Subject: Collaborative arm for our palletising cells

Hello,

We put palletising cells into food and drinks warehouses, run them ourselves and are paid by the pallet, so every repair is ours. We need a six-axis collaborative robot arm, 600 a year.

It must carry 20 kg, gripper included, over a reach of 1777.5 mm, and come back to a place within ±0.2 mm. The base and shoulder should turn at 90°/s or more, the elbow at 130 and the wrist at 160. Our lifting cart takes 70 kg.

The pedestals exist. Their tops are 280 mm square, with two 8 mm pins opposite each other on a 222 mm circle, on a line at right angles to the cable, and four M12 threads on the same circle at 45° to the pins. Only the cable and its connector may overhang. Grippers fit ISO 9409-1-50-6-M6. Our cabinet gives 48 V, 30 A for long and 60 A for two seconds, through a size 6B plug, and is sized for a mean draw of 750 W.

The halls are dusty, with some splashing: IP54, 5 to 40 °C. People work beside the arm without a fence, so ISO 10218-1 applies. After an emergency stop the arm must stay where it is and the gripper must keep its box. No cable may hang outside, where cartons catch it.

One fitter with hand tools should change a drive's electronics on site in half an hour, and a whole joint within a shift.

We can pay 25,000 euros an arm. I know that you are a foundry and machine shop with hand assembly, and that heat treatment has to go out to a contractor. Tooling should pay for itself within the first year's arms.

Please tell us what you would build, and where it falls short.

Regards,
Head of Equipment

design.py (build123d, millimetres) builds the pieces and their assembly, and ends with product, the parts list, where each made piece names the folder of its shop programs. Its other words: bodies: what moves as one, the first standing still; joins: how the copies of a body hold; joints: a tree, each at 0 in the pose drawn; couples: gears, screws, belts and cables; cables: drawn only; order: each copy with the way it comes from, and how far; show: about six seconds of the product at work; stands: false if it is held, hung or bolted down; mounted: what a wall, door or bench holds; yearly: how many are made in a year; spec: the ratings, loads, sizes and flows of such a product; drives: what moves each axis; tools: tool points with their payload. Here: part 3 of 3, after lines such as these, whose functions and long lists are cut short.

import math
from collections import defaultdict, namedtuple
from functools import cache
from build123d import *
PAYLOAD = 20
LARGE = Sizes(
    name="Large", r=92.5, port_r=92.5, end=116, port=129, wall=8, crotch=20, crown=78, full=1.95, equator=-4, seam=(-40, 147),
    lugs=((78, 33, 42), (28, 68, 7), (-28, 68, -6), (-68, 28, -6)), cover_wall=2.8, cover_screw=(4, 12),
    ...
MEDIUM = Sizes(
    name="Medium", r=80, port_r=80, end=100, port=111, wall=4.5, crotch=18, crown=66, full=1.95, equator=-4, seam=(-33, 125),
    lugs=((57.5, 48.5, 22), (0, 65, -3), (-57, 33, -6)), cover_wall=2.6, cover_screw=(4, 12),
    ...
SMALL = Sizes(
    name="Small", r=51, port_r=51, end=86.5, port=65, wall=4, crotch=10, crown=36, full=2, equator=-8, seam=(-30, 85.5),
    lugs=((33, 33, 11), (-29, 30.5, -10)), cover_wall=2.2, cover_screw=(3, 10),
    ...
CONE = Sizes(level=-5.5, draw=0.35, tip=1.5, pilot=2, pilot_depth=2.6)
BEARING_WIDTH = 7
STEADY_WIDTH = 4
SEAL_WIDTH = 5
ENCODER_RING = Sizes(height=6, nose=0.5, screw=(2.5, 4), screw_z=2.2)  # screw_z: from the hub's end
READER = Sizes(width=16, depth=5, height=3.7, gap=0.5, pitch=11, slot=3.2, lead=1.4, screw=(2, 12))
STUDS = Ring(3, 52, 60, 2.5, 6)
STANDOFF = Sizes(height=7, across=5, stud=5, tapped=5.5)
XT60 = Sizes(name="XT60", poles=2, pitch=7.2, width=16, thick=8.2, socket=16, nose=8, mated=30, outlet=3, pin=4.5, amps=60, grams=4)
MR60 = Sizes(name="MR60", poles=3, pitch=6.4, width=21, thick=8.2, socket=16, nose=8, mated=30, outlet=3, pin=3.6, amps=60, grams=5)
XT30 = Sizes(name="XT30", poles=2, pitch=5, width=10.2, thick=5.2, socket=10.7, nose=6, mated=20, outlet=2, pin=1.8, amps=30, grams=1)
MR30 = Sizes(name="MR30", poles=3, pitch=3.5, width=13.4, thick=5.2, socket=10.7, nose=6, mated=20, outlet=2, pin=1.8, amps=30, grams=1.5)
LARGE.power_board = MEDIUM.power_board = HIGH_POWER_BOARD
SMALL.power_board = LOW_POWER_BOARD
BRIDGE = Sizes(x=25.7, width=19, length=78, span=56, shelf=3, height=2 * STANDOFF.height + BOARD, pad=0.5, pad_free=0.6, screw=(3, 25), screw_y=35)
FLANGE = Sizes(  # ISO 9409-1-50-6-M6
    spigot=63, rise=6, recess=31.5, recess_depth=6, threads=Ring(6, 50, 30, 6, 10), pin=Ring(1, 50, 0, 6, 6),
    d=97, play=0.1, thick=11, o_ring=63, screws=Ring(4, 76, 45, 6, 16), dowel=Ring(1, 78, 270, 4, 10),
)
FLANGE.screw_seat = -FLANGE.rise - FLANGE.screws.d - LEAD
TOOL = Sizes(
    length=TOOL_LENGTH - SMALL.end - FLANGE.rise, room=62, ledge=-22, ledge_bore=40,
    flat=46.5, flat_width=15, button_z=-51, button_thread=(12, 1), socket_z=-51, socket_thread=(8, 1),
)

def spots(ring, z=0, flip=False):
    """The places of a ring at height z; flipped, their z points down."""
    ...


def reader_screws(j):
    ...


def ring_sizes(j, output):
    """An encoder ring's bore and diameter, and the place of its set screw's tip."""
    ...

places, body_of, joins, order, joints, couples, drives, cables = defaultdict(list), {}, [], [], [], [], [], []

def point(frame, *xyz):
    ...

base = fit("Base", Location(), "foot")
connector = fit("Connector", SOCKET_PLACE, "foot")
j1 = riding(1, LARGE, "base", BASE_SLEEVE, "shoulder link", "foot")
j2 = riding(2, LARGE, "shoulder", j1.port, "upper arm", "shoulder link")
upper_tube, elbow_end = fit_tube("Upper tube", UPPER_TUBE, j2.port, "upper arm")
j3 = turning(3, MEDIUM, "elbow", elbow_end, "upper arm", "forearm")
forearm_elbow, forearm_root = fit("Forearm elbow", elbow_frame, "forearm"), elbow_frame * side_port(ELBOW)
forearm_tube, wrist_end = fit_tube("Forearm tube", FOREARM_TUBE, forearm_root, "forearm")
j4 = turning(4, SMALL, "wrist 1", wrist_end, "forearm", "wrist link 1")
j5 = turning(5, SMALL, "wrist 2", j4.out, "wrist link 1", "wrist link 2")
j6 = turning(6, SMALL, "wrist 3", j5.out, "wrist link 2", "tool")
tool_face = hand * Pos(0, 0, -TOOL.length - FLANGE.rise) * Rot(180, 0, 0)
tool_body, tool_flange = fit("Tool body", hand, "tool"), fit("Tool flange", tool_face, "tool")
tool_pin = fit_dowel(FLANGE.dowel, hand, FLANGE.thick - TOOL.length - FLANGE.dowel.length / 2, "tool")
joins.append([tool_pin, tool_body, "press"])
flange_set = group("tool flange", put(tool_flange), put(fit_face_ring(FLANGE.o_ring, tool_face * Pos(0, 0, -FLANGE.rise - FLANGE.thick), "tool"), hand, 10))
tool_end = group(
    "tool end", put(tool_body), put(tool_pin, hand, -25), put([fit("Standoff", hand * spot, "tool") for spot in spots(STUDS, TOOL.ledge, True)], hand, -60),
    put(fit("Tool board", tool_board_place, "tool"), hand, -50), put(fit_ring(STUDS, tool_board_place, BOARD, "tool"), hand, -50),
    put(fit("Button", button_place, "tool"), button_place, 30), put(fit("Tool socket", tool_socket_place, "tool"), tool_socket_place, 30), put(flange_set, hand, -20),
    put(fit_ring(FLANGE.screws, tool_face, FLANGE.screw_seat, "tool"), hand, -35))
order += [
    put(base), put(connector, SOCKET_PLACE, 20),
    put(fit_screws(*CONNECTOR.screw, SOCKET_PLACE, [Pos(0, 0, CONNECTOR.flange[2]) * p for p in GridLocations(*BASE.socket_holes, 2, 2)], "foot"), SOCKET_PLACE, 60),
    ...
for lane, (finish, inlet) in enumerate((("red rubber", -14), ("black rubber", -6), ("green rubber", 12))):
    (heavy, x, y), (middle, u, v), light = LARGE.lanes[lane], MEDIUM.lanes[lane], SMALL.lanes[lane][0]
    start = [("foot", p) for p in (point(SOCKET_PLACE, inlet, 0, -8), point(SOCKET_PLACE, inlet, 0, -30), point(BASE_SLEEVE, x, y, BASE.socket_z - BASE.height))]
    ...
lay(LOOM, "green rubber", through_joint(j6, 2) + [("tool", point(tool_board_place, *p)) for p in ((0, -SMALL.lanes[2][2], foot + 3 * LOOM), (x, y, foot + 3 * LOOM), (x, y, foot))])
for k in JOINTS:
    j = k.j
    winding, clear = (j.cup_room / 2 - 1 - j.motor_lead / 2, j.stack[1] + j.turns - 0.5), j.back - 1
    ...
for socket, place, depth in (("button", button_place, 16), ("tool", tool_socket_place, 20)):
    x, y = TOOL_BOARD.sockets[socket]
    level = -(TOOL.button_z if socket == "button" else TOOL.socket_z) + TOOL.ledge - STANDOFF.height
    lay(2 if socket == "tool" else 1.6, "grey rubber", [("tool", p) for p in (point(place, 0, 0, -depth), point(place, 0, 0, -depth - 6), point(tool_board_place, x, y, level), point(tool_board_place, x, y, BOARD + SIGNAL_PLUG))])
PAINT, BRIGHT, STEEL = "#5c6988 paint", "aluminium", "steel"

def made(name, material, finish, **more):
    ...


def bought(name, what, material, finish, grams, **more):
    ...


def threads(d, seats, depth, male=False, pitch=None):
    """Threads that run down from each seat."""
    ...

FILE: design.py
def joint_pieces(j):
    n, g, seal = j.name, j.grams, lambda shaft, bore, width, rubber: f"rotary lip seal {shaft}x{bore}x{width} {rubber}"
    gear = f"strain wave gear unit, hat type, size {j.gear}, {j.ratio}:1, {j.peak} N m peak, centred in its crossed roller bearing {j.race_bore}x{j.gear_d}x{j.hat - j.race:g}"
    balls = f"ball bearing {j.bearing}-2Z {j.journal}x{j.bearing_d}x{BEARING_WIDTH}"
    fixed, steady = balls.replace("-2Z", "-2ZNR") + ", with snap ring", f"ball bearing {j.steady[2]}-2Z {j.steady[0]}x{j.steady[1]}x{STEADY_WIDTH}"
    motor = f"frameless servo motor, {j.motor_d} mm, 48 V, {j.motor_nm} N m continuous, 3000 rpm, 0.14 N m/A, with thermistor"
    brake = f"spring-applied friction brake 48 V {j.brake_watts} W, {j.motor_nm} N m"
    motor_encoder, output_encoder = (f"absolute magnetic ring encoder 3.3 V, {kind}, ring {d} mm on a hub" for kind, d in (("19 bit", j.motor_ring_d), ("20 bit, with non-volatile turn counter", j.output_ring_d)))
    hub_thread = lambda output: threads(ENCODER_RING.screw[0], [ring_sizes(j, output)[2] * Rot(180, 0, 0)], (ring_sizes(j, output)[1] - ring_sizes(j, output)[0]) / 2)
    return (
        made(f"{n} housing", "aluminium A356", PAINT, inside=BRIGHT) | made(f"{n} cover", "PC-ABS V0", PAINT) | made(f"{n} gasket", "foam", "black rubber")
        | made(f"{n} band", "stainless spring steel 301", "stainless steel", flexible=True) | made(f"{n} output flange", "aluminium 7075-T6", BRIGHT)
        | made(f"{n} cable tube", "aluminium 6061-T6", BRIGHT) | made(f"{n} bearing plate", "aluminium 6061-T6", BRIGHT) | made(f"{n} motor cup", "aluminium 6061-T6", BRIGHT)
        | made(f"{n} rotor shaft", "alloy steel 42CrMo4", STEEL) | made(f"{n} encoder cap", "aluminium 6061-T6", BRIGHT)
        | bought(f"{n} circular spline", gear, "ductile iron", "blackened steel", g["spline"]) | bought(f"{n} flexspline", gear, STEEL, STEEL, g["flex"])
        | bought(f"{n} wave generator", gear, STEEL, STEEL, g["cam"])
        | bought(f"{n} roller inner ring", gear, STEEL, STEEL, g["inner"], threads=threads(j.output_screws.d, spots(j.output_screws, j.race, True), 2.5 * j.output_screws.d))
        | bought(f"{n} roller outer ring", gear, STEEL, STEEL, g["outer"], threads=threads(j.unit_screws.d, spots(j.unit_screws, j.hat), 9))
        | {name: piece for kind, what, grams in (("bearing", balls, g["bearing"]), ("fixed bearing", fixed, g["bearing"] + 3), ("steady bearing", steady, g["steady"]))
           for ring, share in (("inner", 0.35), ("outer", 0.65)) for name, piece in bought(f"{n} {kind} {ring} ring", what, STEEL, STEEL, round(share * grams, 1)).items()}
        | bought(f"{n} snap ring", f"snap ring for a {j.journal} mm shaft, flat wire", "spring steel", "blackened steel", round(j.journal / 12, 1), flexible=True)
        | bought(f"{n} wave washer", f"wave washer for a {j.bearing_d} mm bearing, {j.washer[0]} waves, {j.washer[1]} N", "spring steel", "blackened steel", 2)
        | bought(f"{n} shaft seal", seal(j.journal, j.shaft_seal, SEAL_WIDTH, "FKM"), "rubber FKM", "black rubber", 5)
        | bought(f"{n} nose seal", seal(j.nose, j.nose_seal, SEAL_WIDTH, "FKM"), "rubber FKM", "black rubber", 3)
        | bought(f"{n} gap seal", seal(j.collar, j.gear_d, j.gap_seal, "NBR, slim series, made to size"), "rubber NBR", "black rubber", round(j.gear_d / 7))
        | bought(f"{n} stator", motor, STEEL, "copper", g["stator"]) | bought(f"{n} rotor", motor, STEEL, "nickel", g["rotor"])
        | bought(f"{n} brake", brake, STEEL, "zinc steel", g["brake"]) | bought(f"{n} brake disc", brake, STEEL, "blackened steel", g["disc"])
        | bought(f"{n} motor encoder ring", motor_encoder, STEEL, "blackened steel", round(0.65 * j.motor_ring_d), threads=hub_thread(False))
        | bought(f"{n} output encoder ring", output_encoder, STEEL, "blackened steel", round(0.65 * j.output_ring_d), threads=hub_thread(True))
        | bought(f"{n} motor read head", motor_encoder, "PBT-GF30", "green plastic", 2, threads=threads(2, [Pos(x, y, READER.height) for x, y in reader_screws(j)], READER.height))
        | bought(f"{n} output read head", output_encoder, "PBT-GF30", "green plastic", 2)
        | bought(f"{n} encoder sleeve", f"silicone cable sleeve, slit, bore {READER.lead}", "silicone", "black rubber", 0.1)
        | bought(f"{n} cable grommet", f"split cable grommet for three cables, panel hole {j.power_board.centre}", "silicone", "black rubber", 1)
        | bought(f"{n} outlet grommet", f"split cable grommet for three cables, bore {j.mouth}", "silicone", "black rubber", 1))


pieces = (
    made("Base", "aluminium A356", PAINT) | made("Bottom plate", "aluminium 5052-H32", BRIGHT) | made("Base gasket", "foam", "black rubber")
    | made("Upper tube", "aluminium A356", PAINT) | made("Forearm tube", "aluminium A356", PAINT) | made("Forearm elbow", "aluminium A356", PAINT)
    | made("Elbow cover", "PC-ABS V0", "#838381 paint") | made("Elbow gasket", "foam", "black rubber")
    | made("Elbow band", "stainless spring steel 301", PAINT, flexible=True) | made("Heat bridge", "aluminium 6061-T6", BRIGHT)
    | made("Tool body", "aluminium 6061-T6", BRIGHT) | made("Tool flange", "aluminium 7075-T6", BRIGHT)
    | made("Control board", "FR4", "green") | made("High power board", "FR4", "green") | made("Low power board", "FR4", "green") | made("Tool board", "FR4", "green")
    | joint_pieces(LARGE) | joint_pieces(MEDIUM) | joint_pieces(SMALL)
    | bought("Connector", "heavy-duty connector size 6B, bulkhead housing with gasket and lever, modules for 2 x 70 A and 12 x 10 A at 48 V, earth", "aluminium", "#555b68 paint", 190)
    | bought("Button", "push button M12, IP67, 24 V, with its panel seal", "stainless steel", "stainless steel", 9, threads=threads(TOOL.button_thread[0], [Location()], 16, True, TOOL.button_thread[1]))
    | bought("Tool socket", "round socket M8, 8 poles, IP67, 24 V 1.5 A, with its panel seal", "brass", "nickel", 7, threads=threads(TOOL.socket_thread[0], [Location()], 20, True, TOOL.socket_thread[1]))
    | bought("Mezzanine header", "pin header 2 x 10, 1.27 mm pitch, surface mount, 1 A a pin", "PA6-GF30", "black plastic", 0.4)
    | bought("Mezzanine socket", "socket strip 2 x 10, 1.27 mm pitch, surface mount, 1 A a pin", "PA6-GF30", "black plastic", 0.5)
    | {name: piece for p in (XT60, MR60, XT30, MR30) for half, what in (("socket", "upright, for a board"), ("plug", "right-angled by a clip-on elbow, soldered on its lead"))
       for name, piece in bought(f"{p.name} {half}", f"{p.name} {half}, {p.poles} poles, {p.amps} A peak, {what}", "PA6", "yellow plastic", p.grams).items()}
    | bought("Thermal pad", f"insulating thermal pad, 3 W/m K, {BRIDGE.pad_free} mm, self-adhesive", "silicone", "grey rubber", 2)
    | bought("Standoff", f"hex standoff M{STUDS.d} x {STANDOFF.height}, male and female", "brass", "brass", 1,
             threads=threads(STUDS.d, [Location()], STANDOFF.stud, True) + threads(STUDS.d, [Pos(0, 0, STANDOFF.height)], STANDOFF.tapped)))
for name in places:
    kind, _, size = name.rpartition(" ")
    if standard := {"Screw": "ISO4762", "Pan screw": "ISO7045", "Set screw": "ISO4026", "Dowel": "ISO2338"}.get(kind):
        pieces[name] = {"bought": f"{standard} {size}", "finish": "stainless steel" if kind != "Screw" or size == f"M{FLANGE.screws.d}x{FLANGE.screws.length}" else "blackened steel"}
    elif kind == "Cone screw":
        d, length = map(int, size[1:].split("x"))
        pieces |= bought(name, f"cone-point socket set screw ISO 4027 {size}, 45H", STEEL, "blackened steel", round(0.14 * length, 1), threads=threads(d, [Location()], length - (d - CONE.tip) / 2, True))
    elif kind == "O-ring":
        pieces[name] = {"bought": f"ORING {size}"}
    elif kind == "Sealing washer":
        pieces |= bought(name, f"polyurethane sealing washer, captive on an {size} screw", "TPU", "black rubber", 0.02)

product = {
    "name": "Six-axis collaborative arm, 20 kg",
    "yearly": 600,
    "pieces": pieces,
    "bodies": {body: [name for name in body_of if body_of[name] == body] for body in dict.fromkeys(body_of.values())},
    "joins": joins,
    "joints": joints,
    "couples": couples,
    # Rated is each gear's limit for the mean load of a work cycle, peak its limit for starts and stops. Size 40 is the largest hat gear that the 185 housing takes.
    # Only with the arm level and stretched does the payload bring the shoulder to 630 N m: over that mean, within its motor's 660, and 210 under the peak.
    # A load's centre off the flange lowers the payload. Each brake gives its motor's torque: 1.4 times the worst pose at the shoulder, and about the gear's peak.
    "drives": drives,
    "tools": [{"on": tool_flange, "at": point(tool_face, 0, 0, 0), "payload_kg": PAYLOAD}],
    "cables": cables,
    "order": order,
    "stands": False,
    "mounted": [base],
    "show": [
        {"move": {"base": -70, "shoulder": -45, "elbow": -55, "wrist 1": -100, "wrist 3": -90}, "seconds": 1.4},
        {"move": {"shoulder": -70, "elbow": -50, "wrist 1": -120}, "seconds": 0.6},
        {"move": {"shoulder": -25, "elbow": -45, "wrist 1": -70, "wrist 2": -40}, "seconds": 0.8},
        {"move": {"base": 100, "wrist 2": 0, "wrist 3": -460}, "seconds": 2.1},
        {"move": {"shoulder": -60, "elbow": -65, "wrist 1": -125}, "seconds": 0.7},
        {"move": {"base": 0, "shoulder": 0, "elbow": 0, "wrist 1": 0, "wrist 3": 0}, "seconds": 2.6},
    ],
    "spec": {"grams": 60000, "volts": 48, "watts": 750, "ip": 54, "mates": [[base, "PCD 222"], [tool_flange, "PCD 50"]],
             "loads": [{"on": tool_flange, "newtons": 10 * PAYLOAD, "way": [0, 0, -1], "at": point(tool_face, 0, 0, 0)}]},
}
